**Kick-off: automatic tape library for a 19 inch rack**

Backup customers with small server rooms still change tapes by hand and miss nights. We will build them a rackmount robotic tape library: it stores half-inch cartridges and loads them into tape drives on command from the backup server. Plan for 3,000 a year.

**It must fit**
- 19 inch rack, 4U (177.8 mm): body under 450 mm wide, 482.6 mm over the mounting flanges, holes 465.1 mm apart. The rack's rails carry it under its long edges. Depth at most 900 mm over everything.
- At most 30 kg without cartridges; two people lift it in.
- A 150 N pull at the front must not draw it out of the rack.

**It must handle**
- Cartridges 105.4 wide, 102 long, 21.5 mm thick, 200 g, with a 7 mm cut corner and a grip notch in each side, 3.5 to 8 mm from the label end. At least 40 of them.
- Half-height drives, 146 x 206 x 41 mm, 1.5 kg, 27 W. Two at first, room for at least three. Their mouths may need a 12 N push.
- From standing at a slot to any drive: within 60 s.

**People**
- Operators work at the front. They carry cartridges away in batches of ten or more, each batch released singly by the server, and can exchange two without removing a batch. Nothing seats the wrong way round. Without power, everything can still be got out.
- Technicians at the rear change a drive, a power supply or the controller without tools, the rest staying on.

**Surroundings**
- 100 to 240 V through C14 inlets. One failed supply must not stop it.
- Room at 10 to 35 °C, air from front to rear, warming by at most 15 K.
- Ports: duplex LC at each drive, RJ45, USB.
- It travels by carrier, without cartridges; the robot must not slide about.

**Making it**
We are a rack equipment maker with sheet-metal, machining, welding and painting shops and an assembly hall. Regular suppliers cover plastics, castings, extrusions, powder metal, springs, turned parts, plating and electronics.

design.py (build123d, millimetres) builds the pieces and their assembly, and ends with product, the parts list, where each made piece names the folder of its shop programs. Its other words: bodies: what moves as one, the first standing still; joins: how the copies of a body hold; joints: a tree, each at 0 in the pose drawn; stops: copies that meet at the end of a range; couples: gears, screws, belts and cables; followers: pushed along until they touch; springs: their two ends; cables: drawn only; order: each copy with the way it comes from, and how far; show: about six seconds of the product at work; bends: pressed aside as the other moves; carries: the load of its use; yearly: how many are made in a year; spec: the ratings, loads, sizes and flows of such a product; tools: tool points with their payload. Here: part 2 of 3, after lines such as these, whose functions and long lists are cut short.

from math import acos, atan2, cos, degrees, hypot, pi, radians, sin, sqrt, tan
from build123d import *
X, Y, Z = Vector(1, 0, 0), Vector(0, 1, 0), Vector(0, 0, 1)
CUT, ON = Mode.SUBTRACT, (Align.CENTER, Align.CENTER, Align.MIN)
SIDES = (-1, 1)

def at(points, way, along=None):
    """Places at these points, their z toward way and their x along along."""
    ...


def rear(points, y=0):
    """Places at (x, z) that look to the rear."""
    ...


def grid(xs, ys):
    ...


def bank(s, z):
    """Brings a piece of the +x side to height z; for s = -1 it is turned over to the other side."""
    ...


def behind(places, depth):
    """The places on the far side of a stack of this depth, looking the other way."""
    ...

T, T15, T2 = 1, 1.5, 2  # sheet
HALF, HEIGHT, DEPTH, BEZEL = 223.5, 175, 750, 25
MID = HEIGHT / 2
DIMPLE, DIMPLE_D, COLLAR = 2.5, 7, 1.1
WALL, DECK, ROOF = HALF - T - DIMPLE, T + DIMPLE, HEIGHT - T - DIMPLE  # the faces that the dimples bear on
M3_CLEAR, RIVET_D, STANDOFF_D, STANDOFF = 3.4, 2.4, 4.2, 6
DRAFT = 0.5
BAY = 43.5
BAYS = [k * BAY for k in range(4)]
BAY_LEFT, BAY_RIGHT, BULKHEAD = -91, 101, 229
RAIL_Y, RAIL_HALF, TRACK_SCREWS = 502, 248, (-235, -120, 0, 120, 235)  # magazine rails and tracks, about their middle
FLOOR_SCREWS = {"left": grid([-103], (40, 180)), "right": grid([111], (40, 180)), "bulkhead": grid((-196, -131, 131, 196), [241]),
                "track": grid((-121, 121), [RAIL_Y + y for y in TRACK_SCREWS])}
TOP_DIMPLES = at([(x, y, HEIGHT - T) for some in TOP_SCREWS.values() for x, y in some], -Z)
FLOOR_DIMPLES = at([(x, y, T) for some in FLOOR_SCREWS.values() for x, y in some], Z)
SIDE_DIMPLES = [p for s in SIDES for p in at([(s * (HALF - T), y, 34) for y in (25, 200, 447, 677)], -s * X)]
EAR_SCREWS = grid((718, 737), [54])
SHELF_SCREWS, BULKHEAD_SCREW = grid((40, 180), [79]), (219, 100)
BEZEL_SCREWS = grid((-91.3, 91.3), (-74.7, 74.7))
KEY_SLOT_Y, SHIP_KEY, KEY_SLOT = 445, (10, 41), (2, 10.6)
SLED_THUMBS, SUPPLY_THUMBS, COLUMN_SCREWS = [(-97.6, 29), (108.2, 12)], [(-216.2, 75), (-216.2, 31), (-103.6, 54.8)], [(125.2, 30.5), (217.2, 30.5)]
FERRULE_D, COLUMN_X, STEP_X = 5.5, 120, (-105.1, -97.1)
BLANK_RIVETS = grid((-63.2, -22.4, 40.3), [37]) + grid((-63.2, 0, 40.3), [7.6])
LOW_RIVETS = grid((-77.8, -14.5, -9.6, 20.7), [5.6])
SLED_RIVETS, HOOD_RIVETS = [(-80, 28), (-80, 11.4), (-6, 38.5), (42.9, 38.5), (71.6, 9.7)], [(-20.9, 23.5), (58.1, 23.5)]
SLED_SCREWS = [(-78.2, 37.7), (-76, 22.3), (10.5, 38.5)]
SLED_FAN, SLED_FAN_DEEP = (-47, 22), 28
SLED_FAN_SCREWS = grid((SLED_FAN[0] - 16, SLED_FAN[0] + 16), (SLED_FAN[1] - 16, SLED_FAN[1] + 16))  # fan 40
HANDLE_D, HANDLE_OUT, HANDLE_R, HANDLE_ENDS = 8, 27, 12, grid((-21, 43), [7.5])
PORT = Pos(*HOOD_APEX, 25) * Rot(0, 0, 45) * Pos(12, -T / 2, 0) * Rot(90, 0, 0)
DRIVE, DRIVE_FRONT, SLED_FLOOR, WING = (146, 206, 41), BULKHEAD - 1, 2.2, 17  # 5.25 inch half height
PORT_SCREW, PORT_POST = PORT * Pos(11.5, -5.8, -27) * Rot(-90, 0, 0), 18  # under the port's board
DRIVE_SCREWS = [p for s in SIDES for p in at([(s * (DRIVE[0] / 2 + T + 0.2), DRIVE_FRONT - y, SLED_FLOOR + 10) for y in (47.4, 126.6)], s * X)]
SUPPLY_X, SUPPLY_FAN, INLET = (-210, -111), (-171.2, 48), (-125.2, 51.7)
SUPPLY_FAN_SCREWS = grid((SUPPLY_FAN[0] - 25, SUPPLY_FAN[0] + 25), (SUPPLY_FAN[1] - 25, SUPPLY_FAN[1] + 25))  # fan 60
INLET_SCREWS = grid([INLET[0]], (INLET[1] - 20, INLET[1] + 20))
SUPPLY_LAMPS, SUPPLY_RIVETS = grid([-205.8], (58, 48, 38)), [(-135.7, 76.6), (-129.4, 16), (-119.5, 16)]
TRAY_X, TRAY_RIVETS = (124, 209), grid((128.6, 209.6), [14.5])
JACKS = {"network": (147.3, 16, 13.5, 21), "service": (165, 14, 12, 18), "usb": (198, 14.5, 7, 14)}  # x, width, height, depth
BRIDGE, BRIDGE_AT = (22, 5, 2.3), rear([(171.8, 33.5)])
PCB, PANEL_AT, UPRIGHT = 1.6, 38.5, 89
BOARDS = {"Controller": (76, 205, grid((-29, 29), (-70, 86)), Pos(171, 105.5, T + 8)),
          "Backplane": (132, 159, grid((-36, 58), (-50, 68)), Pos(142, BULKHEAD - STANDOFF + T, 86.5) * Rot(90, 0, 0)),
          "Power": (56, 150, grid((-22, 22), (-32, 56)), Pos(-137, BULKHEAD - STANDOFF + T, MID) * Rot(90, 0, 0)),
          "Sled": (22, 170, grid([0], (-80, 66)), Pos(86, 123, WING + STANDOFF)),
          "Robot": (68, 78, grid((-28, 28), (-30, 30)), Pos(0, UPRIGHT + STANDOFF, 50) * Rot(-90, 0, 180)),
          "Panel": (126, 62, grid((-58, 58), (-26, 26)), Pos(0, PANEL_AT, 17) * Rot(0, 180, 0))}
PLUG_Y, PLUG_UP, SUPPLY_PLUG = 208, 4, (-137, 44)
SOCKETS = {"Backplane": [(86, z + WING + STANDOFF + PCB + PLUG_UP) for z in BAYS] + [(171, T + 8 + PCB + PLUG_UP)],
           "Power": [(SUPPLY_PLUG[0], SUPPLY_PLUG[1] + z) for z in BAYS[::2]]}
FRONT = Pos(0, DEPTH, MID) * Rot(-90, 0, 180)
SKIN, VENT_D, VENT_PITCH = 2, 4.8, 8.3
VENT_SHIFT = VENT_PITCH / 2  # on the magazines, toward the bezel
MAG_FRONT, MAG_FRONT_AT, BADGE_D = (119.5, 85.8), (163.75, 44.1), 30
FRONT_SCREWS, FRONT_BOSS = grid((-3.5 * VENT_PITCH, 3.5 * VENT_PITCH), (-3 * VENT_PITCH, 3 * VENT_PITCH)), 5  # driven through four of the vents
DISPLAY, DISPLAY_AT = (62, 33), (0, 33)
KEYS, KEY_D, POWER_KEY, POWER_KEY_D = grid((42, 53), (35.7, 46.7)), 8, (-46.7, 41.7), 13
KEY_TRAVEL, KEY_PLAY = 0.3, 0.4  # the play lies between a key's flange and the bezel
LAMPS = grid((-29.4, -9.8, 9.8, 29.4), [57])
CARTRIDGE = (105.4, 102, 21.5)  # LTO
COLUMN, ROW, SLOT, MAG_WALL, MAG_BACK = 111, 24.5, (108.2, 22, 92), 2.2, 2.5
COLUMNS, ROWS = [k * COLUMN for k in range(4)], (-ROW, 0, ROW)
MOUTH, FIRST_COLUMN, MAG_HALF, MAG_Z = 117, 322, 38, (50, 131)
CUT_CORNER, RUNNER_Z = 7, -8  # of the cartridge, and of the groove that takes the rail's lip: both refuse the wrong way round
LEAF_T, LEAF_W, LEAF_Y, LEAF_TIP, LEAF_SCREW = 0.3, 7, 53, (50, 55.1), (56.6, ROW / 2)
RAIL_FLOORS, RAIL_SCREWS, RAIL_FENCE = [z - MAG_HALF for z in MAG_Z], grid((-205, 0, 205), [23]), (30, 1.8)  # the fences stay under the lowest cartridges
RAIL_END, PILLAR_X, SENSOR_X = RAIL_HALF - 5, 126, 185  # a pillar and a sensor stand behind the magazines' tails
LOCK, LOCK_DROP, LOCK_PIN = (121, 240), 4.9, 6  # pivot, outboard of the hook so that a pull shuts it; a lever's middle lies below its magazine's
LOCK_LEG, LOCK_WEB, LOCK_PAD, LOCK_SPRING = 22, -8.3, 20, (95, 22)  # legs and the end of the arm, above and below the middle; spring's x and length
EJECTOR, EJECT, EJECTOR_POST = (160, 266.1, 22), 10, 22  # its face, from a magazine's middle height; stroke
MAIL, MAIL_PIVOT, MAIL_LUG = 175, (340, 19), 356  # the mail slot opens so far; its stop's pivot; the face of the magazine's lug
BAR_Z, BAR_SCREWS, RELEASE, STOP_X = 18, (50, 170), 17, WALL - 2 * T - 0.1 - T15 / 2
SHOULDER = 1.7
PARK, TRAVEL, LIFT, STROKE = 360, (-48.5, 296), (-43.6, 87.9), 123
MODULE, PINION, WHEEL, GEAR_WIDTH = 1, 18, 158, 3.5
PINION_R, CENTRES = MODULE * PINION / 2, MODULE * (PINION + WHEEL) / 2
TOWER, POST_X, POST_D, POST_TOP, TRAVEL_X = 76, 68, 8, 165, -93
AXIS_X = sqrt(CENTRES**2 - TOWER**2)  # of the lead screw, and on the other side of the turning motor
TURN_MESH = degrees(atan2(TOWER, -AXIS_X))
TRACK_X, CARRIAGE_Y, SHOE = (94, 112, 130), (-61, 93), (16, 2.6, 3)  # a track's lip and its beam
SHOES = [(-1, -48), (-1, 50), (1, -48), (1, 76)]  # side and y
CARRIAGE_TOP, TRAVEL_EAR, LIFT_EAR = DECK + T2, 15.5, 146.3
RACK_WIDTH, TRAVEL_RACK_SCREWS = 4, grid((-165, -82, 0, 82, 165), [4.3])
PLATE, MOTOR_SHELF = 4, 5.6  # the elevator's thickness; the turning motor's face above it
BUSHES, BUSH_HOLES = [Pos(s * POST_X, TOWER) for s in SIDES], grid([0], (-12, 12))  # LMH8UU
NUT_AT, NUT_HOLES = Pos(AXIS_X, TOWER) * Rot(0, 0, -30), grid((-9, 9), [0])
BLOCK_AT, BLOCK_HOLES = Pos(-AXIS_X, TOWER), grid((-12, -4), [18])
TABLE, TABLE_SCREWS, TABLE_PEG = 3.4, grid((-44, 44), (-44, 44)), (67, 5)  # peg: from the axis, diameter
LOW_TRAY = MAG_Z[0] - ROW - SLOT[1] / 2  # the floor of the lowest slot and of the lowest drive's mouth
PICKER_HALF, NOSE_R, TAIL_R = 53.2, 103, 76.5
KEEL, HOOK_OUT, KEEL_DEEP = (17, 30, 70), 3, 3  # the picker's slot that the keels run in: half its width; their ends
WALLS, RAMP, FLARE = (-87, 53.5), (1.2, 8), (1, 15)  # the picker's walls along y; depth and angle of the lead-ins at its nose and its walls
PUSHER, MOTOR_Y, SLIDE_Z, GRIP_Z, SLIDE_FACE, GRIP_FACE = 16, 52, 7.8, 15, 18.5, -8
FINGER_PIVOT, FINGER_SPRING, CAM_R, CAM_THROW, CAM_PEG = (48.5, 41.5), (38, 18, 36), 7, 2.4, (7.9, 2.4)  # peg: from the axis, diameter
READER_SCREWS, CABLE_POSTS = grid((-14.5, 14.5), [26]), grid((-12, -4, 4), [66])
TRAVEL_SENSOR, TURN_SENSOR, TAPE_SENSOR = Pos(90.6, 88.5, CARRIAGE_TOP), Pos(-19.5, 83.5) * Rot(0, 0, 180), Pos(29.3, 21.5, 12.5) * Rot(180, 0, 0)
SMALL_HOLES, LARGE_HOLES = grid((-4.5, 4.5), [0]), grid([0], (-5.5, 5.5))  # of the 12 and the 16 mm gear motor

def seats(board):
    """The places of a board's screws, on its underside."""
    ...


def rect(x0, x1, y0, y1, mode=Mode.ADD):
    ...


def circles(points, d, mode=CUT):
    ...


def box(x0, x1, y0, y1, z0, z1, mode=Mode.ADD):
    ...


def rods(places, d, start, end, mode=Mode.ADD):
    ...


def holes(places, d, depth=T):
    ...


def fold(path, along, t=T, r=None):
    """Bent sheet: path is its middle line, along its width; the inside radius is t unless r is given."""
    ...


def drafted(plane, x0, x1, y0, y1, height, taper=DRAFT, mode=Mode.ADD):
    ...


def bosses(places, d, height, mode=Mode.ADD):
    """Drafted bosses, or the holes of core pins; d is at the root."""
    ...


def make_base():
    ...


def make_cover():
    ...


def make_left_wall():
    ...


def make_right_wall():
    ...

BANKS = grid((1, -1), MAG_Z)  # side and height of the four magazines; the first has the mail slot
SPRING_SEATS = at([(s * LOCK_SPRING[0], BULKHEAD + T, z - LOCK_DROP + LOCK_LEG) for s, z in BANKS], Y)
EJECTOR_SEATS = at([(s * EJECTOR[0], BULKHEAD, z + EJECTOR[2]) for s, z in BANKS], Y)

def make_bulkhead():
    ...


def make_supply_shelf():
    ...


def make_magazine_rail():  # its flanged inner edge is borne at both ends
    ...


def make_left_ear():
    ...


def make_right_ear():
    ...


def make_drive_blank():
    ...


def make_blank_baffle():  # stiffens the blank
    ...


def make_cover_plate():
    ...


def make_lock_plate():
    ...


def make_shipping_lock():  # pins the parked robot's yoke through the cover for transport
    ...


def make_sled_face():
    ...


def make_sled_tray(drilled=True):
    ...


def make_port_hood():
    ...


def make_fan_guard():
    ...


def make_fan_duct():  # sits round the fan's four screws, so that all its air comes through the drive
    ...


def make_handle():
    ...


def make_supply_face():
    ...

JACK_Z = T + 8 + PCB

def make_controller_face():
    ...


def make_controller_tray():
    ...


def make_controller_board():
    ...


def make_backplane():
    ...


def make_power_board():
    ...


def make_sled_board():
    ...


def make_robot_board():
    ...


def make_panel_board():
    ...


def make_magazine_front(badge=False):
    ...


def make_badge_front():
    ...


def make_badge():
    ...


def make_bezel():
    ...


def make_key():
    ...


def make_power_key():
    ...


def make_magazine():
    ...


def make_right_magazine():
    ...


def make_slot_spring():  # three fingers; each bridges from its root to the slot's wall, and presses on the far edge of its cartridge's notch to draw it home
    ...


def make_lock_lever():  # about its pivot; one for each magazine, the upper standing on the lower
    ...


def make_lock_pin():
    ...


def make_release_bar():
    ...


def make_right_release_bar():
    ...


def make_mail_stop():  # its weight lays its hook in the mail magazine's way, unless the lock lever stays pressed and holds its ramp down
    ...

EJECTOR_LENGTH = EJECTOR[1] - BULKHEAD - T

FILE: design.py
def make_ejector():  # slides on a standoff, whose screw ends its stroke; its face lies in z = 0
    length, well = EJECTOR_LENGTH - 0.2, EJECTOR[1] - BULKHEAD - EJECTOR_POST + EJECT
    with BuildPart() as cup:
        rods([(0, 0)], 12.5, 0, SKIN)
        bosses([(0, 0)], 9.7, length)
        bosses([(0, 0)], 6.6, well, CUT)
        bosses(at([(0, 0, length)], -Z), STANDOFF_D + 0.5, length - well, CUT)
    return cup.part

# Robot


def teeth(count, backlash=0.2):
    """The outline of an involute wheel, with a tooth on +x."""
    pitch, pressure = MODULE * count / 2, radians(20)
    base, root, tip = pitch * cos(pressure), pitch - 1.25 * MODULE, pitch + MODULE

    def flank(r, s):
        angle = acos(min(1, base / r))
        half = (pi * MODULE - backlash) / 4 / pitch + tan(pressure) - pressure - tan(angle) + angle
        return Vector(r * cos(half), s * r * sin(half))

    start = max(root, base)
    with BuildLine() as tooth:
        for s in SIDES:
            ThreePointArc(flank(start, s), flank((start + tip) / 2, s), flank(tip, s))
            if start > root:
                Line(flank(root, s), flank(start, s))
        Line(flank(tip, -1), flank(tip, 1))
        Line(flank(root, 1), flank(root, -1).rotate(Axis.Z, 360 / count))
    return Face(Wire([e.rotate(Axis.Z, 360 * k / count) for k in range(count) for e in tooth.edges()]))


def d_hole():
    """The seat of a 3 mm shaft with a flat: the flat takes the torque, retaining compound holds the piece along the shaft."""
    with BuildSketch() as hole:
        Circle(1.53)
        rect(-2, 2, 1.03, 2, CUT)
    return hole.sketch


def make_pinion():
    with BuildPart() as pinion:
        with BuildSketch():
            add(teeth(PINION))
            add(d_hole(), mode=CUT)
        extrude(amount=GEAR_WIDTH)
    return pinion.part


def rack(count, back):
    """The outline of a rack: pitch line on the x axis, teeth toward -y."""
    pitch, slope = pi * MODULE, tan(radians(20))
    half, gap = count * pitch / 2, pitch / 4 + 0.05
    with BuildSketch() as outline:
        rect(-half, half, -MODULE, back)
        with GridLocations(pitch, 0, count + 1, 1):
            Polygon((-gap - slope, -1), (gap + slope, -1), (gap - 1.25 * slope, 1.25), (1.25 * slope - gap, 1.25), align=None, mode=CUT)
    return outline.sketch


def make_travel_rack():
    with BuildPart() as bar:
        with BuildSketch():
            add(rack(116, 7))
            for x, y in TRAVEL_RACK_SCREWS:  # longer toward the ends, where the plastic grows most
                with Locations((x, y)):
                    SlotOverall(2.5 + abs(x) / 100, 2.4, mode=CUT)
        extrude(amount=RACK_WIDTH)
    return bar.part


TRAVEL_RACK_AT = Pos(TRAVEL_X - PINION_R, PARK + TOWER + 40 * pi * MODULE, CARRIAGE_TOP) * Rot(0, 0, 90)
TRACKS = [Pos(0, RAIL_Y) * Rot(0, 0, turn) for turn in (180, 0)]
RACK_TAPS = [TRACKS[0].inverse() * TRAVEL_RACK_AT * Pos(screw) for screw in TRAVEL_RACK_SCREWS]
FLOOR_TAPS = at([(FLOOR_SCREWS["track"][-1][0], y, DECK) for y in TRACK_SCREWS], -Z)
PILLAR_TAPS = [Pos(PILLAR_X, s * RAIL_END, RAIL_FLOORS[0] - T) for s in SIDES]
TRACK_SECTION = [(TRACK_X[0], DECK), (100, DECK), (100, 1.5), (TRACK_X[1], 1.5), (TRACK_X[1], DECK), (TRACK_X[2], DECK),
                 (TRACK_X[2], RAIL_FLOORS[0] - T), (TRACK_X[1], RAIL_FLOORS[0] - T), (TRACK_X[1], CARRIAGE_TOP), (TRACK_X[0], CARRIAGE_TOP)]


def make_track():  # an extruded beam: it stiffens the floor and carries the robot, the lower rail and the pillar
    with BuildPart() as track:
        with BuildSketch(Plane.XZ):
            Polygon(*TRACK_SECTION, align=None)
        extrude(amount=RAIL_HALF - T, both=True)
        holes(FLOOR_TAPS + PILLAR_TAPS, 3, 8)
        holes(RACK_TAPS, 2, 4)
    return track.part


def make_shoe():  # sits in a notch of the carriage and slides on the edge of a track
    length, web, jaw = SHOE
    with BuildPart() as shoe:
        for plane, slot in ((Plane.YZ, T2 + 0.25), (Plane.YZ.rotated((0, 0, 180)), T2 + 0.05)):
            drafted(plane, -length / 2, length / 2, -2.6, 2.6, web / 2 + jaw)
            with Locations(plane.location):
                box(-length, length, -slot / 2, slot / 2, web / 2, web / 2 + jaw, CUT)
    return shoe.part


SHOE_X = TRACK_X[0] - 0.25 - SHOE[1] / 2


def make_carriage():
    z, edge, front = DECK + T2 / 2, TRACK_X[0] - 0.5, UPRIGHT - T2
    flanges = [(s, SHOES[0][1] + 13, y - 13) for s, y in SHOES[1::2]]  # between the shoes: they keep the posts upright
    with BuildPart() as carriage:
        with BuildSketch(Plane.XY.offset(DECK)):
            rect(-edge, edge, CARRIAGE_Y[0], 63)
            rect(-77.5, edge, 0, front)
            rect(79, edge, 0, CARRIAGE_Y[1])
            rect(-70, 70, -45, 48, CUT)
            for s, start, end in flanges:
                rect(s * 85, s * edge, start - 2, end + 2, CUT)
            with Locations(*[(s * SHOE_X, y) for s, y in SHOES]):
                Rectangle(SHOE[1] + 0.1, SHOE[0] + 0.2, mode=CUT)
        extrude(amount=T2)
        for s, start, end in flanges:
            fold([(s * 83, start, z), (s * 90, start, z), (s * 90, start, 11)], (0, end - start, 0), T2)
        fold([(-74, TOWER - 9, z), (-80.5, TOWER - 9, z), (-80.5, TOWER - 9, TRAVEL_EAR - T2 / 2), (-102, TOWER - 9, TRAVEL_EAR - T2 / 2)], (0, 18, 0), T2)
        fold([(-34, front - 5, z), (-34, front + 3, z), (-34, front + 3, 100)], (68, 0, 0), T2)
        box(-18, 18, front, front + 4, 20, 74, CUT)
        rods(seats("Robot"), STANDOFF_D, -STANDOFF, 0, CUT)
        holes([(s * POST_X, TOWER, CARRIAGE_TOP) for s in SIDES], 3.2, T2)
        holes([(s * POST_X, TOWER + BUSH_HOLES[0][1], CARRIAGE_TOP) for s in SIDES], 4, T2)
        holes([TRAVEL_SENSOR], 3, T2)
        holes([(AXIS_X, TOWER, CARRIAGE_TOP)], 4.4, T2)
        holes([(TRAVEL_X, TOWER, TRAVEL_EAR)], 5.1, T2)
        holes([(TRAVEL_X + x, TOWER + y, TRAVEL_EAR) for x, y in LARGE_HOLES], 2.2, T2)
    return carriage.part


def make_post():
    length = POST_TOP - CARRIAGE_TOP
    with BuildPart() as post:
        Cylinder(POST_D / 2, length, align=ON)
        holes([Pos(0, 0, length), Rot(180, 0, 0)], 3, 8)
    return post.part


def make_yoke():
    z = POST_TOP + T15 / 2
    with BuildPart() as yoke:
        with BuildSketch(Plane.XY.offset(POST_TOP)):
            rect(-76, 76, TOWER - 6, TOWER + 16)
            rect(-59.5, 59.5, TOWER - 6, TOWER + 8, CUT)
            with Locations((0, KEY_SLOT_Y - PARK)):  # takes the shipping lock
                Rectangle(10, 14)
                Rectangle(*KEY_SLOT, mode=CUT)
        extrude(amount=T15)
        fold([(64, TOWER - 6, z), (55.5, TOWER - 6, z), (55.5, TOWER - 6, LIFT_EAR - T15 / 2), (AXIS_X - 7.5, TOWER - 6, LIFT_EAR - T15 / 2)], (0, 12, 0), T15)
        holes([(s * POST_X, TOWER, POST_TOP + T15) for s in SIDES], 3.2, T15)
        holes([(AXIS_X, TOWER, LIFT_EAR)], 4.4, T15)
        holes([(AXIS_X + x, TOWER + y, LIFT_EAR) for x, y in SMALL_HOLES], 1.8, T15)
    return yoke.part

BUSH_SCREWS, BLOCK_SCREWS = [bush * Pos(p) for bush in BUSHES for p in BUSH_HOLES], [NUT_AT * Pos(p) for p in NUT_HOLES] + [BLOCK_AT * Pos(p) for p in BLOCK_HOLES]
ELEVATOR_TAPS = [Pos(), TURN_SENSOR, *BUSH_SCREWS, *BLOCK_SCREWS]


def make_elevator():  # its top lies in z = 0
    with BuildPart() as plate:
        with BuildSketch():
            Circle(TABLE_PEG[0] - 6)
            rect(-77, 77, TABLE_PEG[1] / 2, 98)  # the turntable's peg stops at this edge
            rect(-35, 35, 86.5, 98, CUT)
            circles(BUSHES, POST_D + 0.8)
            circles([NUT_AT], 9)
            circles([BLOCK_AT], 21)
            circles([(0, -30), (0, 36)], 34)
        extrude(amount=-PLATE)
        holes(ELEVATOR_TAPS, 3, PLATE)
    return plate.part


def make_nut_block(drilled=True):  # its wide holes let it find the lead screw before it is tightened
    with BuildPart() as nut:
        with BuildSketch():
            SlotCenterToCenter(NUT_HOLES[1][0] - NUT_HOLES[0][0], 8.4)
            circles(NUT_HOLES, 3.9)
        extrude(amount=SKIN)
        bosses(at([(0, 0, 0)], -Z), 7.6, PLATE - 0.2)
        rods([(0, 0)], 4 if drilled else 3, -PLATE, SKIN, CUT)
    return nut.part


def make_motor_block():  # holds the turning motor over its pinion
    with BuildPart() as block:
        box(-16, 8, 14.5, 22, 0, SKIN)
        box(-8, 8, 11, 15, 0, SKIN)
        drafted(Plane.XY.offset(SKIN), -8, 8, 11, 13.5, MOTOR_SHELF - T15 - SKIN)
        box(-7.9, 7.9, -6, 13.4, MOTOR_SHELF - T15, MOTOR_SHELF)
        holes([(0, 0, MOTOR_SHELF)], 4.1, T15)
        holes([(x, y, MOTOR_SHELF) for x, y in SMALL_HOLES], 1.8, T15)
        rods(BLOCK_HOLES, M3_CLEAR, 0, SKIN, CUT)
    return block.part


def make_turntable():  # a wheel, toothed where its pinion runs, with the slider's rack in a channel near its middle
    tip, floor, pitch_line = MODULE * (WHEEL / 2 + 1), TABLE + T15 - KEEL_DEEP - 0.2, TABLE + T15 + SLIDE_Z - PINION_R
    with BuildPart() as wheel:
        with BuildSketch():
            Circle(tip)
            Polygon((0, 0), *[(200 * cos(radians(a)), 200 * sin(radians(a))) for a in (TURN_MESH - 102, TURN_MESH, TURN_MESH + 102)], align=None, mode=CUT)
            add(teeth(WHEEL, 0.5), rotation=TURN_MESH + 180 / WHEEL)
            circles(grid((-48, 48), [0]), 46)
            circles([(0, 0)], 4.15)
            circles(TABLE_SCREWS, 2.3)
        extrude(amount=TABLE)
        half = KEEL[0] + HOOK_OUT + 0.5
        box(-half, half, -tip, KEEL[2], floor, TABLE, CUT)  # its end stops the slider
        with BuildSketch(Plane((SLIDE_FACE - 8.5, MOTOR_Y - 20 * pi * MODULE, pitch_line), -Y, X)):
            add(rack(42, pitch_line - floor))
        extrude(amount=RACK_WIDTH)
        rods([(0, 0)], 8, T15, TABLE, CUT)
        rods(TABLE_SCREWS, 4.8, 0, TABLE - T15, CUT)
        rods([(0, -TABLE_PEG[0])], TABLE_PEG[1], -3, 0)
    return wheel.part


def make_picker(ground=True):  # the cartridge lies on z = 0, with nothing above it
    x, z, flat = PICKER_HALF + T15 / 2, -T15 / 2, PICKER_HALF - 3
    with BuildPart() as tray:
        with BuildSketch(Plane.XY.offset(-T15)):
            Circle(NOSE_R)
            rect(-flat, flat, -NOSE_R, 0, Mode.INTERSECT)
            Circle(TAIL_R)
            rect(-flat, flat, -NOSE_R, TAIL_R, Mode.INTERSECT)
        extrude(amount=T15)
        fold([(-x, WALLS[0], 8), (-x, WALLS[0], z), (x, WALLS[0], z), (x, WALLS[0], 8)], (0, WALLS[1] - WALLS[0], 0), T15)
        box(-KEEL[0], KEEL[0], MOTOR_Y - STROKE - 10, TAIL_R, -T15, 0, CUT)
        for s in SIDES:
            box(s * (KEEL[0] - 2.6), s * KEEL[0], KEEL[1] - STROKE, 0, -T15, 0, CUT)
        holes(TABLE_SCREWS, 2, T15)
        if ground:
            with Locations(Pos(0, -NOSE_R, -RAMP[0]) * Rot(RAMP[1], 0, 0)):
                box(-45, 45, -1, 10, 0, 3, CUT)
            for s in SIDES:
                with Locations(Pos(s * (PICKER_HALF + FLARE[0]), WALLS[0]) * Rot(0, 0, s * FLARE[1])):
                    box(0, -3 * s, -1, 10, 0, 8, CUT)
    return tray.part


SLIDE_MOTOR = at([(SLIDE_FACE, MOTOR_Y, SLIDE_Z)], -X, Y)[0]
GRIP_MOTOR = at([(GRIP_FACE, MOTOR_Y, GRIP_Z)], X, Y)[0]
DRIVER_HOLES = at([(GRIP_FACE, MOTOR_Y + y, SLIDE_Z) for y, _ in SMALL_HOLES], X)  # the slide motor's screws are driven through these
FINGER_Z = GRIP_Z - T15 / 2
FINGER_PIVOTS = [Pos(s * FINGER_PIVOT[0], FINGER_PIVOT[1], FINGER_Z) for s in SIDES]
KEEL_HOOKS = [(s * (KEEL[0] - 0.15), s * (KEEL[0] + HOOK_OUT), y, y + 8) for s in SIDES for y in (KEEL[1], KEEL[2] - 8)]


def hook_windows():
    """Where the mould reaches the keels' hooks; the sides lean for its shut-off."""
    with BuildPart() as windows:
        for hook in KEEL_HOOKS:
            drafted(Plane.XY.offset(-T15 - 0.2), *hook, T15 + 0.2 + SKIN, -3)
    return windows.part


def make_slider(drilled=True):
    half, floor = PICKER_HALF - 0.3, Plane.XY.offset(SKIN)
    with BuildPart() as slider:
        box(-half, half, PUSHER, 53, 0, SKIN)
        chamfer(slider.edges().filter_by(Axis.Y).group_by(Axis.Z)[0], 1.2)
        box(-24, 24, 50, KEEL[2], 0, SKIN)
        box(SLIDE_FACE - 12.5, SLIDE_FACE - 4.3, MOTOR_Y - 9, MOTOR_Y + 9, 0, SKIN, CUT)  # the pinion reaches the rack
        for hook in KEEL_HOOKS:  # under the picker's floor
            box(*hook, -KEEL_DEEP, -T15 - 0.2)
        drafted(floor, -43, 43, PUSHER, PUSHER + 2.1, 17)  # pushes the cartridge
        for x0, x1 in ((-9, 9), (18, 26)):  # the reader and the sensor look through
            drafted(Plane.XY.offset(20).rotated((0, 180, 0)), -x1, -x0, PUSHER - 1, PUSHER + 4, 16, mode=CUT)
        for face, s, axis, top in ((SLIDE_FACE, -1, SLIDE_Z, FINGER_Z - 0.5), (GRIP_FACE, 1, GRIP_Z, GRIP_Z + 5)):
            lean = (axis - SKIN) * tan(radians(DRAFT))
            drafted(floor, face - s * lean, face + s * (SKIN + lean), MOTOR_Y - 8, MOTOR_Y + 8, top - SKIN)
        for s, pivot in zip(SIDES, FINGER_PIVOTS):
            box(s * (KEEL[0] - 2.15), s * (KEEL[0] - 0.15), *KEEL[1:], -KEEL_DEEP, 0)
            drafted(floor, GRIP_FACE + 1, GRIP_FACE + 4.5, MOTOR_Y + s * 6.8, MOTOR_Y + s * 8.9, GRIP_Z - CAM_PEG[1] / 2 - SKIN)  # stops the cam's peg
            x, y = s * FINGER_SPRING[0], FINGER_SPRING[1]
            drafted(floor, x - 4, x + 4, y - 1, y + 2.5, GRIP_Z + 1)
            drafted(Plane.XY.offset(GRIP_Z + 4).rotated((0, 180, 0)), -x - 2.3, -x + 2.3, y, y + 4, 6.1, mode=CUT)  # cradle of a finger's spring
            bosses([pivot * Pos(0, 0, SKIN - FINGER_Z)], 8, FINGER_Z - SKIN)
            bosses([pivot * Rot(180, 0, 0)], 4, FINGER_Z - SKIN, CUT)
        add(hook_windows(), mode=CUT)
        bosses([(*p, SKIN) for p in READER_SCREWS], 4.8, 6)
        rods(READER_SCREWS, 1.7, SKIN, SKIN + 6, CUT)
        x, y, z = TAPE_SENSOR.position
        bosses([(x, y, SKIN)], 5.6, z - 2 * SKIN)
        drafted(floor, x - 1.2, x + 1.2, PUSHER + 1, y - 2, z - 2 * SKIN)
        bosses(at([(x, y, z - SKIN)], -Z), 2.4, z - 2 * SKIN, CUT)
        bosses([(*p, SKIN) for p in CABLE_POSTS], 3.5, 12)  # the flat cable is woven through these
        if drilled:
            rods([SLIDE_MOTOR, GRIP_MOTOR, *DRIVER_HOLES], 4.1, -1, 3, CUT)
            rods([motor * Pos(p) for motor in (SLIDE_MOTOR, GRIP_MOTOR) for p in SMALL_HOLES], 1.8, -1, 3, CUT)
    return slider.part


def make_finger():  # about the picker's pivot; turned over it is the other one. Its own pivot lies inboard of the tooth, so a pull closes it
    x, _, seat = FINGER_SPRING
    heel = MOTOR_Y - CAM_R + CAM_THROW
    with BuildPart() as finger:
        with BuildSketch():
            Polygon((54.5, 9), (54.5, 46), (44, 46), (41, 42.5), (3, 42.5), (3, heel), (0.6, heel), (0.6, seat), (46, seat), (48, 24), (53, 19), (53, 12),
                    (50.8, 12), (50.8, 10.6), (53, 9), align=None)
            rect(x - 1.2, x + 1.2, seat - 3.5, seat)
            circles([FINGER_PIVOT], 4.2)
        extrude(amount=T15 / 2, both=True)
    return finger.part


def make_cam():  # opens both fingers
    with BuildPart() as cam:
        with BuildSketch():
            circles([(CAM_THROW, 0)], 2 * CAM_R, Mode.ADD)
            add(d_hole(), mode=CUT)
        extrude(amount=6)
        rods([(CAM_PEG[0], 0)], CAM_PEG[1], -1.5, 0)
    return cam.part


def spring(outer, wire, length):
    with BuildPart() as coil:
        Cylinder(outer / 2, length, align=ON)
        Cylinder(outer / 2 - wire, length, align=ON, mode=CUT)
    return coil.part


def make_lock_spring():
    return spring(6, 0.5, LOCK_SPRING[1])


def make_ejector_spring():
    return spring(12, 1, EJECTOR_LENGTH - SKIN)


def make_finger_spring():
    return spring(4, 0.5, FINGER_SPRING[2] - FINGER_SPRING[1])


# Bought parts
O = [(0, 0)]


def cross_recess(d, top):
    with Locations((0, 0, top)):
        for turn in (0, 90):
            Box(0.55 * d, 0.14 * d, 0.4 * d, rotation=(0, 0, turn), mode=CUT)


def make_screw(d, length, head, height, button=False):
    with BuildPart() as screw:
        Cylinder(head / 2, height, align=ON)
        chamfer(screw.edges().sort_by(Axis.Z)[-1], height * (0.8 if button else 0.5))
        rods(O, d, -length, 0)
        if button:
            with BuildSketch(Plane.XY.offset(height)):
                RegularPolygon(1, 6, major_radius=False)
            extrude(amount=-1, mode=CUT)
        else:
            cross_recess(head, height)
    return screw.part


def make_shoulder_screw():
    with BuildPart() as screw:
        rods(O, 3, -3, 0)
        rods(O, 4, 0, SHOULDER)
        rods(O, 7, SHOULDER, SHOULDER + 1.5)
        cross_recess(7, SHOULDER + 1.9)
    return screw.part


def make_rivet():  # as set through two sheets
    with BuildPart() as rivet:
        Cylinder(2.35, 0.8, align=ON)
        chamfer(rivet.edges().sort_by(Axis.Z)[-1], 0.5)
        rods(O, RIVET_D, -2 * T, 0)
        rods(O, 3.6, -2 * T - 1.5, -2 * T)
        rods(O, 1.5, -1, 1, CUT)
    return rivet.part


def make_sleeve(d, length):  # standoffs and threaded inserts
    with BuildPart() as sleeve:
        rods(O, d, *sorted((0, length)))
        rods(O, 3, *sorted((0, length)), CUT)
    return sleeve.part


def make_hexagon(height, stud=0):  # an M3 nut, or with a stud a spacer
    with BuildPart() as hexagon:
        with BuildSketch():
            RegularPolygon(2.75, 6, major_radius=False)
        extrude(amount=height)
        holes([(0, 0, height)], 3, min(height, 8))
        if stud:
            rods(O, 3, -stud, 0)
    return hexagon.part


def make_bush():  # LMH8UU
    with BuildPart() as bush:
        with BuildSketch():
            Circle(16)
            Rectangle(21, 32, mode=Mode.INTERSECT)
            circles(BUSH_HOLES, 3.5)
        extrude(amount=5)
        rods(BUSH_HOLES, 6, SKIN, 5, CUT)
        rods(O, 15, 0, 24)
        rods(O, POST_D + 0.02, 0, 24, CUT)
    return bush.part


def make_sensor():  # about its screw; it looks along +y
    with BuildPart() as sensor:
        box(-11.5, -3.5, -3, 3, 0, 10)
        box(-3.5, 3.5, -3, 3, 0, SKIN)
        rods(O, 3.2, 0, SKIN, CUT)
    return sensor.part


def make_clamp():  # a flat cable passes along y
    with BuildPart() as clamp:
        box(-9, 9, -3, 3, 0, 3.5)
        box(-7, 7, -3, 3, 1.2, 2.4, CUT)
    return clamp.part


def make_ferrule():
    with BuildPart() as ferrule:
        rods(O, FERRULE_D + 0.04, -T, 0)
        rods(O, 7.5, 0, 7)
        rods(O, 3.3, -T, 7, CUT)
    return ferrule.part


def make_thumbscrew():
    with BuildPart() as screw:
        rods(O, 10.5, 5, 17)
        chamfer(screw.edges().sort_by(Axis.Z)[-1], 0.6)
        with PolarLocations(5.4, 12):
            box(-0.6, 0.6, -0.5, 0.5, 11, 17, CUT)
        rods(O, 7.9, 5, 7, CUT)
        rods(O, 6, 16.5, 17, CUT)
        cross_recess(7, 16.5)
        rods(O, 3, -4, 7)
    return screw.part


def make_fan_frame(size, deep, pitch, hole):  # the outlet lies in z = 0
    with BuildPart() as frame:
        with BuildSketch():
            RectangleRounded(size, size, 3)
            Circle(size / 2 - 1.2, mode=CUT)
            circles(grid((-pitch / 2, pitch / 2), (-pitch / 2, pitch / 2)), hole)
        extrude(amount=-deep)
        with BuildSketch():
            Circle(size / 4)
            for turn in (0, 90):
                Rectangle(size - 2, 1.6, rotation=turn + 45 * (size > 40))
        extrude(amount=-2)
        rods(O, 3, -deep + 3, -2)
    return frame.part


def make_fan_rotor(size, deep):
    with BuildPart() as rotor:
        rods(O, size / 2, 1 - deep, -2.5)
        with Locations((0, 0, -deep / 2 - 0.8)), PolarLocations(size * 0.34 - 1.5, 7):
            Box(size * 0.26, size * 0.27, 0.8, rotation=(35, 0, 0))
        rods(O, 3.1, -deep + 2.9, 0, CUT)
    return rotor.part


def make_drive():
    width, length, height = DRIVE
    mouth = LOW_TRAY - 0.2
    with BuildPart() as drive:
        box(-width / 2, width / 2, DRIVE_FRONT - length, DRIVE_FRONT, SLED_FLOOR, SLED_FLOOR + height)
        chamfer(drive.edges().filter_by(Axis.Y).group_by(Axis.Z)[0], 1)
        box(-53.7, 53.7, DRIVE_FRONT - 105, DRIVE_FRONT, mouth, mouth + 22.7, CUT)
        drafted(Plane((0, DRIVE_FRONT, mouth + 11.35), X, -Y), -54.7, 54.7, -12.35, 12.35, 1.75, 30, CUT)
        box(-65, -29, DRIVE_FRONT - length, DRIVE_FRONT - 100, mouth, mouth + 22.7, CUT)  # its air passage
        holes([p * Pos(0, 0, -T - 0.2) for p in DRIVE_SCREWS], 3, 5)
    return drive.part


def make_optical_port():  # SFP cage with its module, on the drive's port board; duplex LC
    with BuildPart() as port:
        box(-7.25, 7.25, -4.8, 4.65, -40, 13)
        box(-7.6, 7.6, -5.2, 5.2, -T, 2)  # spring fingers
        box(-8.2, 8.2, -5.8, 5.8, -T - 1, -T)
        box(-7.25, 7.25, -5.8, -4.8, -40, -2)
        box(0, 15, -5.8, -4.8, -31, -4)
        rods([PORT.inverse() * PORT_SCREW], 3.2, 0, T, CUT)
        for x in (-3.125, 3.125):
            box(x - 2.345, x + 2.345, -3.2, 1.49, -2, 13, CUT)
            box(x - 1.2, x + 1.2, 1.49, 3.4, 9.9, 13, CUT)
            box(x - 2.2, x + 2.2, 1.49, 3.4, 5, 9.9, CUT)
            rods([(x, -0.85)], 2.9, -2, 0)
    return port.part


def make_supply():
    (x0, x1), end = SUPPLY_X, PLUG_Y - 2
    with BuildPart() as supply:
        box(x0, x1, T, end, T, 85)
        box(x0 + T, x1 - T, T, end - T, 2 * T, 84, CUT)
        box(x0 + T, x1 - T, 45, end - T, 2 * T, 24)  # the converter
        box(-139.5, -132, T, 2 * T, 73, 85)
        box(-134, x1, T, 2 * T, T, 20)
        holes(rear(SUPPLY_RIVETS, T), RIVET_D + 0.1)
        with Locations(Pos(-178, end, 54) * Rot(90, 0, 0)), GridLocations(6, 0, 10, 1):
            Box(4.5, 54, 2 * T + 1, mode=CUT)
        with Locations((SUPPLY_PLUG[0], PLUG_Y, SUPPLY_PLUG[1] - PLUG_UP)):
            box(-8, 8, -2.5, 0, 0, 8)
            add(make_plug(0))
    return supply.part


def make_inlet():  # IEC C14
    with BuildPart() as inlet:
        with BuildSketch(Plane.XY.offset(1)):
            RectangleRounded(22.6, 31, 3.8)
        extrude(amount=-22)
        with BuildSketch(Plane.XY.offset(-T)):
            SlotOverall(48, 8, rotation=90)
            circles(grid([0], (-20, 20)), 3.2)
        extrude(amount=-4)
        with BuildSketch(Plane.XY.offset(1)):
            Rectangle(16.3, 24.25)
            chamfer(vertices().group_by(Axis.X)[-1], 4.5)
        extrude(amount=-18, mode=CUT)
        for x, y, tip in ((-2, -7, -5), (-2, 7, -5), (2, 0, -2)):
            box(x - 2, x + 2, y - 1, y + 1, -17, tip)
    return inlet.part


def make_lamp():  # LED 3
    with BuildPart() as lamp:
        rods(O, 3, 0, 5.15)
        chamfer(lamp.edges().sort_by(Axis.Z)[-1], 0.8)
        rods(O, 3.8, 0, 1)
        box(-1.5, 1.5, -0.25, 0.25, -4, 0)
    return lamp.part


def make_jack(kind):  # the mouth lies in y = 0, the board's top in z = 0
    _, width, height, depth = JACKS[kind]
    with BuildPart() as jack:
        box(-width / 2, width / 2, 0, depth, 0, height)
        if kind == "usb":  # USB-A
            box(-6.25, 6.25, 0, 9, 1, 6.1, CUT)
            box(-5.5, 5.5, 0.5, 9, 3.7, 5.5)
        else:  # RJ45, RJ11
            half = 5.95 if kind == "network" else 4.95
            box(-half, half, 0, 9, 4, 10.8, CUT)
            box(-3.15, 3.15, 0, 2.4, 2.4, 4, CUT)
            box(-2.03, 2.03, 0, 2.4, 1, 2.4, CUT)
            box(-3.15, 3.15, 2.4, 11.2, 1, 10.8, CUT)
    return jack.part


def make_plug(body=10):  # the board's edge lies in y = 0
    with BuildPart() as plug:
        box(-7.5, 7.5, 0, 10, PLUG_UP - 3, PLUG_UP + 3)  # stops 1 short of the floor of its socket
        chamfer(plug.faces().sort_by(Axis.Y)[-1].edges(), 0.8)
        if body:
            box(-8, 8, -body, 0, 0, 2 * PLUG_UP)
    return plug.part


def make_socket():
    with BuildPart() as socket:
        box(-10, 10, -5.5, 5.5, 0, 12)
        box(-7.7, 7.7, -3.2, 3.2, 3.4, 12, CUT)
        chamfer(socket.faces().sort_by(Axis.Z)[-1].inner_wires()[0].edges(), 1.6)
    return socket.part


def make_motor(large=False):  # the face lies in z = 0, the shaft points to +z
    with BuildPart() as motor:
        if large:
            rods(O, 16, -42, 0)
        else:
            box(-6, 6, -5, 5, -26, 0)
        rods(O, 5 if large else 4, 0, 0.7)
        holes([(0, 0, 0.7)], 3.1, 5)
        holes(LARGE_HOLES if large else SMALL_HOLES, 2 if large else 1.6, 3.5)
    return motor.part


def make_shaft(length, thread=0):
    with BuildPart() as shaft:
        rods(O, 3, -4.2, length)
        if thread:
            rods(O, thread, 1, length)
        else:
            box(-2, 2, 1, 2, 2, length, CUT)
    return shaft.part


def make_reader():
    with BuildPart() as reader:
        box(-10.5, 10.5, 19, 33, SKIN + 0.5, 13.5)
        box(-17.5, 17.5, 23, 29, 8, 9.5)
        rods(READER_SCREWS, 2.4, 8, 9.5, CUT)
    return reader.part


def make_display():
    with BuildPart() as display:
        Box(DISPLAY[0] + 6, DISPLAY[1] + 7, 5.6, align=ON)
    return display.part


def make_switch():
    with BuildPart() as switch:
        Box(6, 6, 3.5, align=ON)
        rods(O, 3.6, 2.5 - KEY_TRAVEL, 3.5, CUT)
    return switch.part


def make_plunger():
    with BuildPart() as plunger:
        rods(O, 3.5, 2.5, 5)
    return plunger.part


def make_cartridge():  # the label lies in y = 0
    width, length, height = CARTRIDGE
    with BuildPart() as cartridge:
        box(-width / 2, width / 2, -length, 0, 0, height)
        chamfer(cartridge.edges().filter_by(Axis.Y), 1)
        with Locations(Pos(-width / 2, -length, height / 2) * Rot(0, 0, 45)):
            Box(CUT_CORNER * sqrt(2), CUT_CORNER * sqrt(2), height, mode=CUT)
        for s in SIDES:
            box(s * (width / 2 - 2.5), s * width / 2, -8, -3.5, 0, height, CUT)  # for the finger
            box(s * (width / 2 - 1.5), s * width / 2, 18 - length, 26 - length, 0, height, CUT)  # for the slot spring
    return cartridge.part


# Places
SLEDS, BLANKS, SUPPLIES = [Pos(0, 0, z) for z in BAYS[:2]], [Pos(0, 0, z) for z in BAYS[2:]], [Pos(0, 0, z) for z in BAYS[::2]]
MAGAZINES = [bank(s, z) * Pos(MOUTH, FIRST_COLUMN) for s, z in BANKS]
MAG_FRONTS = [bank(s, MID + k * MAG_FRONT_AT[1]) * FRONT * Pos(-MAG_FRONT_AT[0], -MID) for s, k in grid((1, -1), SIDES)]
LEVERS = [bank(s, z - LOCK_DROP) * Pos(LOCK) for s, z in BANKS]
EJECTORS = behind(EJECTOR_SEATS, BULKHEAD - EJECTOR[1])

RAILS = [Pos(0, RAIL_Y, z) * Rot(0, 0, turn) for turn in (0, 180) for z in RAIL_FLOORS]
PILLARS, PILLAR = [Pos(s * PILLAR_X, RAIL_Y - RAIL_END, RAIL_FLOORS[0]) for s in (1, -1)], MAG_Z[1] - MAG_Z[0] - T
ROBOT = Pos(0, PARK)
PICKER = ROBOT * Pos(0, 0, LOW_TRAY + BAY)  # parked before the second drive
TURNTABLE = PICKER * Pos(0, 0, -T15 - TABLE)
SENSORS = [Pos(s * SENSOR_X, RAIL_Y - RAIL_END, z - MAG_HALF) for s, z in BANKS] + [ROBOT * TRAVEL_SENSOR, TURNTABLE * TURN_SENSOR, PICKER * TAPE_SENSOR]
CLAMPS = at([(0, PARK + UPRIGHT + T2, z) for z in (15, 95)], Y, X) + [TURNTABLE * Pos(16, 83.3)]
FINGER_SPRINGS = [PICKER * p for p in at([(s * FINGER_SPRING[0], FINGER_SPRING[1], GRIP_Z) for s in SIDES], Y)]
TRAVEL_MOTOR = ROBOT * Pos(TRAVEL_X, TOWER, TRAVEL_EAR) * Rot(180, 0, 0)
LIFT_MOTOR = ROBOT * Pos(AXIS_X, TOWER, LIFT_EAR) * Rot(180, 0, 0)
TURN_MOTOR = TURNTABLE * BLOCK_AT * Pos(0, 0, MOTOR_SHELF) * Rot(180, 0, 0)
TURN_SHAFT, SLIDE_SHAFT = TURN_MOTOR * Rot(0, 0, -TURN_MESH), PICKER * SLIDE_MOTOR * Rot(0, 0, 90)
PANEL = FRONT * Pos(0, 0, BOARDS["Panel"][3].position.Z)
THUMBS = ([m * p for m in SLEDS for p in rear(SLED_THUMBS)] + [m * p for m in SUPPLIES for p in rear(SUPPLY_THUMBS)] + rear(COLUMN_SCREWS)
          + [m * p for m in BLANKS for p in rear(SLED_THUMBS)])
SLED_FANS, SUPPLY_FANS = [m * rear([SLED_FAN], -SLED_FAN_DEEP)[0] for m in SLEDS], [m * rear([SUPPLY_FAN], T)[0] for m in SUPPLIES]
BOARD_SEATS = seats("Backplane") + seats("Power") + [ROBOT * p for p in seats("Robot")] + [m * p for m in SLEDS for p in seats("Sled")]


def outside(points, s, x=WALL):
    return at([(s * x, y, z) for y, z in points], s * X)


if __name__ == "__main__":
    m3x5, m3x10, m3x20, m3x35 = (make_screw(3, length, 5.6, 2.4) for length in (5, 10, 20, 35))
    button5, button6, button8 = (make_screw(3, length, 5.7, 1.65, True) for length in (5, 6, 8))
    m2x3, m2x4, m2x8 = (make_screw(2, length, 4, 1.6) for length in (3, 4, 8))
    m16x4 = make_screw(1.6, 4, 3.2, 1.3)
    tapping6, tapping9, tapping_small = make_screw(2.9, 6.5, 5.5, 2.4), make_screw(2.9, 9.5, 5.5, 2.4), make_screw(2.2, 6.5, 4.2, 1.8)
    rivet, shoulder, lamp, pinion, plug = make_rivet(), make_shoulder_screw(), make_lamp(), make_pinion(), make_plug()
    motor, shaft = make_motor(), make_shaft(8)

    def each(piece, places, units=(Pos(),)):
        return [unit * place * piece for unit in units for place in places]

    def of(units, piece):
        return [unit * piece for unit in units]

    assembly = Compound(children=[
        Pos() * make_base(),  # Base-1
        Pos() * make_cover(),  # Cover-1
        Pos() * make_left_wall(),  # Left wall-1
        Pos() * make_right_wall(),  # Right wall-1
        Pos() * make_bulkhead(),  # Bulkhead-1
        Pos() * make_supply_shelf(),  # Supply shelf-1
        *of(RAILS, make_magazine_rail()),  # Magazine rail
        *of(PILLARS, make_hexagon(PILLAR, 6)),  # Pillar
        *each(button5, [Pos(0, 0, PILLAR + T)], PILLARS),  # Pillar screw
        *of(SENSORS, make_sensor()),  # Sensor
        *each(button6, [Pos(0, 0, SKIN)], SENSORS[:6]),  # Sensor screw
        SENSORS[6] * Rot(180, 0, 0) * tapping9,  # Slider screw-1
        Pos() * make_left_ear(),  # Left ear-1
        Pos() * make_right_ear(),  # Right ear-1
        *each(m3x5, behind(TOP_DIMPLES + SIDE_DIMPLES, T - DIMPLE)),  # Cover screw
        *each(m3x5, behind(FLOOR_DIMPLES, T - DIMPLE)),  # Floor screw
        *each(button5, [p for s in (1, -1) for floor in RAIL_FLOORS for p in outside([(RAIL_Y + y, z + floor) for y, z in RAIL_SCREWS], s)]),  # Rail screw
        *each(button5, outside(SHELF_SCREWS, -1) + outside(SHELF_SCREWS, 1, BAY_LEFT) + outside([BULKHEAD_SCREW], -1) + outside([BULKHEAD_SCREW], 1)),  # Wall screw
        *each(button5, [p for s in SIDES for p in outside(EAR_SCREWS, s, WALL + T2)]),  # Ear screw
        *of([Pos(0, 0, z) for z in BAYS[2:]], make_cover_plate()),  # Cover plate
        Pos(0, 0, BAY) * make_lock_plate(),  # Lock plate-1
        Pos(0, 0, BAY) * BRIDGE_AT[0] * Pos(0, BRIDGE[1] / 2, 0.1) * make_shipping_lock(),  # Shipping lock-1
        *each(m3x5, rear(COLUMN_SCREWS), [Pos(0, 0, z) for z in BAYS[1:]]),  # Plate screw
        *of(THUMBS, make_ferrule()),  # Ferrule
        *of(THUMBS, make_thumbscrew()),  # Thumbscrew
        *of(BLANKS, make_drive_blank()),  # Drive blank
        *of(BLANKS, make_blank_baffle()),  # Blank baffle
        *each(rivet, rear(BLANK_RIVETS), BLANKS),  # Blank rivet
        *of(SLEDS, make_sled_face()),  # Sled face
        *of(SLEDS, make_sled_tray()),  # Sled tray
        *of(SLEDS, make_port_hood()),  # Port hood
        *each(make_optical_port(), [PORT], SLEDS),  # Optical port
        *each(make_sleeve(STANDOFF_D, PORT_POST), [PORT_SCREW * Pos(0, 0, -PORT_POST)], SLEDS),  # Port standoff
        *each(m3x5, [PORT_SCREW * Pos(0, 0, T)], SLEDS),  # Port screw
        *each(make_fan_duct(), at([(SLED_FAN[0], T, SLED_FAN[1])], Y, X), SLEDS),  # Fan duct
        *each(rivet, rear(LOW_RIVETS + SLED_RIVETS + HOOD_RIVETS), SLEDS),  # Sled rivet
        *each(m3x5, rear(SLED_SCREWS), SLEDS),  # Face screw
        *of(SLEDS, make_handle()),  # Handle
        *each(button8, behind(rear(HANDLE_ENDS), 2 * T), SLEDS),  # Handle screw
        *of(SLED_FANS, make_fan_frame(40, SLED_FAN_DEEP, 32, 3.4)),  # Sled fan
        *of(SLED_FANS, make_fan_rotor(40, SLED_FAN_DEEP)),  # Sled fan rotor
        *of(SLED_FANS, make_fan_guard()),  # Fan guard
        *each(m3x35, rear(SLED_FAN_SCREWS, -SLED_FAN_DEEP - T), SLEDS),  # Guard screw
        *of(SLEDS, make_drive()),  # Tape drive
        *each(button5, DRIVE_SCREWS, SLEDS),  # Drive screw
        *each(make_sled_board(), [BOARDS["Sled"][3]], SLEDS),  # Sled board
        *each(plug, [Pos(x, PLUG_Y, z - PLUG_UP) for x, z in SOCKETS["Backplane"][:2] + SOCKETS["Backplane"][4:]]),  # Plug
        *of(SUPPLIES, make_supply_face()),  # Supply face
        *of(SUPPLIES, make_supply()),  # Supply
        *each(rivet, rear(SUPPLY_RIVETS), SUPPLIES),  # Supply rivet
        *of(SUPPLY_FANS, make_fan_frame(60, 15, 50, 3.5)),  # Supply fan
        *of(SUPPLY_FANS, make_fan_rotor(60, 15)),  # Supply fan rotor
        *each(make_inlet(), rear([INLET]), SUPPLIES),  # Mains inlet
        *each(m3x20, rear(SUPPLY_FAN_SCREWS), SUPPLIES),  # Supply screw
        *each(m3x10, rear(INLET_SCREWS), SUPPLIES),  # Inlet screw
        *each(make_hexagon(2.4), behind(rear(SUPPLY_FAN_SCREWS), T + 15) + behind(rear(INLET_SCREWS), T + 4), SUPPLIES),  # Supply nut
        *each(lamp, rear(SUPPLY_LAMPS[:1], T + 1), SUPPLIES),  # Blue lamp
        *each(lamp, rear(SUPPLY_LAMPS[1:2], T + 1), SUPPLIES),  # Amber lamp
        *each(lamp, rear(SUPPLY_LAMPS[2:], T + 1), SUPPLIES),  # Green lamp
        Pos() * make_controller_face(),  # Controller face-1
        Pos() * make_controller_tray(),  # Controller tray-1
        *each(rivet, rear(TRAY_RIVETS)),  # Tray rivet
        BOARDS["Controller"][3] * make_controller_board(),  # Controller board-1
        Pos(JACKS["network"][0], 0, JACK_Z) * make_jack("network"),  # Network jack-1
        Pos(JACKS["service"][0], 0, JACK_Z) * make_jack("service"),  # Service jack-1
        Pos(JACKS["usb"][0], 0, JACK_Z) * make_jack("usb"),  # USB socket-1
        *each(make_sleeve(STANDOFF_D, 8), [p * Pos(0, 0, -8) for p in seats("Controller")]),  # Tray standoff
        *each(make_sleeve(STANDOFF_D, STANDOFF), [p * Pos(0, 0, -STANDOFF) for p in BOARD_SEATS]),  # Standoff
        *each(m3x5, [p * Pos(0, 0, PCB) for p in BOARD_SEATS + seats("Controller")]),  # Board screw
        BOARDS["Backplane"][3] * make_backplane(),  # Backplane-1
        BOARDS["Power"][3] * make_power_board(),  # Power board-1
        *of(rear(SOCKETS["Backplane"] + SOCKETS["Power"], BULKHEAD + T - STANDOFF - PCB), make_socket()),  # Socket
        FRONT * make_bezel(),  # Bezel-1
        *each(tapping9, behind([FRONT * Pos(p) for p in BEZEL_SCREWS], T)),  # Bezel screw
        FRONT * BOARDS["Panel"][3] * make_panel_board(),  # Panel board-1
        *each(tapping6, [p * Pos(0, 0, PCB) for p in seats("Panel")], [FRONT]),  # Panel screw
        PANEL * Pos(DISPLAY_AT) * make_display(),  # Display-1
        *each(lamp, [Pos(*p, 4) for p in LAMPS], [PANEL]),  # Panel lamp
        *each(make_switch(), map(Pos, KEYS + [POWER_KEY]), [PANEL]),  # Switch
        *each(make_plunger(), map(Pos, KEYS + [POWER_KEY]), [PANEL]),  # Plunger
        *each(make_key(), [Pos(*p, 5 - KEY_PLAY) for p in KEYS], [PANEL]),  # Key
        PANEL * Pos(*POWER_KEY, 5 - KEY_PLAY) * make_power_key(),  # Power key-1
        *of(MAGAZINES[:2], make_magazine()),  # Magazine
        *of(MAGAZINES[2:], make_right_magazine()),  # Right magazine
        *of(MAG_FRONTS[:1] + MAG_FRONTS[2:], make_magazine_front()),  # Magazine front
        MAG_FRONTS[1] * make_badge_front(),  # Badge front-1
        MAG_FRONTS[1] * Pos(VENT_SHIFT, 0, BEZEL - 0.4) * make_badge(),  # Badge-1
        *each(tapping_small, [Pos(*p, FRONT_BOSS + SKIN) for p in FRONT_SCREWS], MAG_FRONTS),  # Front screw
        *each(make_slot_spring(), [Pos(0, y) for y in COLUMNS], MAGAZINES),  # Slot spring
        *each(tapping_small, at([(SLOT[2] + MAG_BACK + LEAF_T, y + LEAF_SCREW[0], LEAF_SCREW[1]) for y in COLUMNS], X), MAGAZINES),  # Spring screw
        *of(LEVERS, make_lock_lever()),  # Lock lever
        *each(make_lock_pin(), [Pos(s * LOCK[0], LOCK[1], T) for s in (1, -1)]),  # Lock pin
        *of(SPRING_SEATS, make_lock_spring()),  # Lock spring
        Pos() * make_release_bar(),  # Release bar-1
        Pos() * make_right_release_bar(),  # Right release bar-1
        *each(shoulder, [p for s in (1, -1) for p in at([(s * (WALL - T), y, BAR_Z) for y in BAR_SCREWS], -s * X)]),  # Bar screw
        Pos() * make_mail_stop(),  # Mail stop-1
        at([(WALL - 2 * T, *MAIL_PIVOT)], -X)[0] * shoulder,  # Stop screw-1
        *of(EJECTORS, make_ejector()),  # Ejector
        *of(EJECTOR_SEATS, make_sleeve(STANDOFF_D, EJECTOR_POST)),  # Ejector standoff
        *each(make_ejector_spring(), [Pos(0, 0, T)], EJECTOR_SEATS),  # Ejector spring
        *each(button5, [Pos(0, 0, EJECTOR_POST)], EJECTOR_SEATS),  # Ejector screw
        *of(TRACKS, make_track()),  # Track
        TRAVEL_RACK_AT * make_travel_rack(),  # Travel rack-1
        *each(m2x8, [p * Pos(0, 0, RACK_WIDTH) for p in RACK_TAPS], TRACKS[:1]),  # Rack screw
        ROBOT * make_carriage(),  # Carriage-1
        *of(CLAMPS, make_clamp()),  # Cable clamp
        *each(make_shoe(), [Pos(s * SHOE_X, y, DECK + T2 / 2) * Rot(0, 0, 180 * (s < 0)) for s, y in SHOES], [ROBOT]),  # Shoe
        *each(make_post(), [Pos(s * POST_X, TOWER, CARRIAGE_TOP) for s in SIDES], [ROBOT]),  # Post
        *each(button8, [p for z, way in ((DECK, -Z), (POST_TOP + T15, Z)) for p in at([(s * POST_X, TOWER, z) for s in SIDES], way)], [ROBOT]),  # Post screw
        ROBOT * make_yoke(),  # Yoke-1
        ROBOT * BOARDS["Robot"][3] * make_robot_board(),  # Robot board-1
        TRAVEL_MOTOR * make_motor(True),  # Travel motor-1
        TRAVEL_MOTOR * make_shaft(9.5),  # Travel shaft-1
        *each(m2x4, [Pos(*p, T2) for p in LARGE_HOLES], [TRAVEL_MOTOR]),  # Travel motor screw
        LIFT_MOTOR * motor,  # Lift motor-1
        LIFT_MOTOR * make_shaft(LIFT_EAR - DECK - 0.5, 4),  # Lead screw-1
        TURN_MOTOR * motor,  # Turn motor-1
        TURN_SHAFT * shaft,  # Turn shaft-1

        PICKER * SLIDE_MOTOR * motor,  # Slide motor-1
        SLIDE_SHAFT * shaft,  # Slide shaft-1
        PICKER * GRIP_MOTOR * motor,  # Grip motor-1
        PICKER * GRIP_MOTOR * make_shaft(10),  # Grip shaft-1
        *each(m16x4, [Pos(*p, SKIN) for p in SMALL_HOLES], [LIFT_MOTOR * Pos(0, 0, T15 - SKIN), TURN_MOTOR * Pos(0, 0, T15 - SKIN), PICKER * SLIDE_MOTOR, PICKER * GRIP_MOTOR]),  # Motor screw
        *of([TRAVEL_MOTOR * Pos(0, 0, 6), TURN_SHAFT * Pos(0, 0, 3), SLIDE_SHAFT * Pos(0, 0, 4.8)], pinion),  # Pinion
        TURNTABLE * make_elevator(),  # Elevator-1
        *each(make_bush(), BUSHES, [TURNTABLE]),  # Ball bush
        TURNTABLE * NUT_AT * make_nut_block(),  # Nut block-1
        TURNTABLE * BLOCK_AT * make_motor_block(),  # Motor block-1
        *each(button6, [p * Pos(0, 0, SKIN) for p in BUSH_SCREWS + BLOCK_SCREWS], [TURNTABLE]),  # Block screw
        TURNTABLE * make_turntable(),  # Turntable-1
        *each(m2x3, behind(map(Pos, TABLE_SCREWS), T15 - TABLE), [TURNTABLE]),  # Table screw
        *of([TURNTABLE] + [PICKER * p for p in FINGER_PIVOTS], shoulder),  # Pivot screw
        PICKER * make_picker(),  # Picker-1
        PICKER * make_slider(),  # Slider-1
        *each(make_sleeve(4, -4), FINGER_PIVOTS, [PICKER]),  # Insert
        *each(make_finger(), [bank(s, GRIP_Z) for s in SIDES], [PICKER]),  # Finger
        *of(FINGER_SPRINGS, make_finger_spring()),  # Finger spring
        PICKER * GRIP_MOTOR * Pos(0, 0, 5) * make_cam(),  # Cam-1
        PICKER * make_reader(),  # Barcode reader-1
        *each(tapping_small, [Pos(*p, 9.5) for p in READER_SCREWS], [PICKER]),  # Reader screw
        PICKER * Pos(0, PUSHER) * make_cartridge(),  # Cartridge-1
    ])


# The product


def n(piece, first=1, last=None):
    return [f"{piece}-{k}" for k in range(first, (last or first) + 1)]


def share(piece, count, k):
    """The copies of a piece that belong to the k-th of several like units."""
    return n(piece, k * count - count + 1, k * count)


def put(copies, way=Z, travel=30, **more):
    return {"put": [copies] if isinstance(copies, str) else copies, **({} if "path" in more else {"from": list(way), "travel": travel}), **more}


def group(name, steps, way=Z, travel=250, **more):
    return [{"group": name, "steps": steps}, put("@" + name, way, travel, **more)]
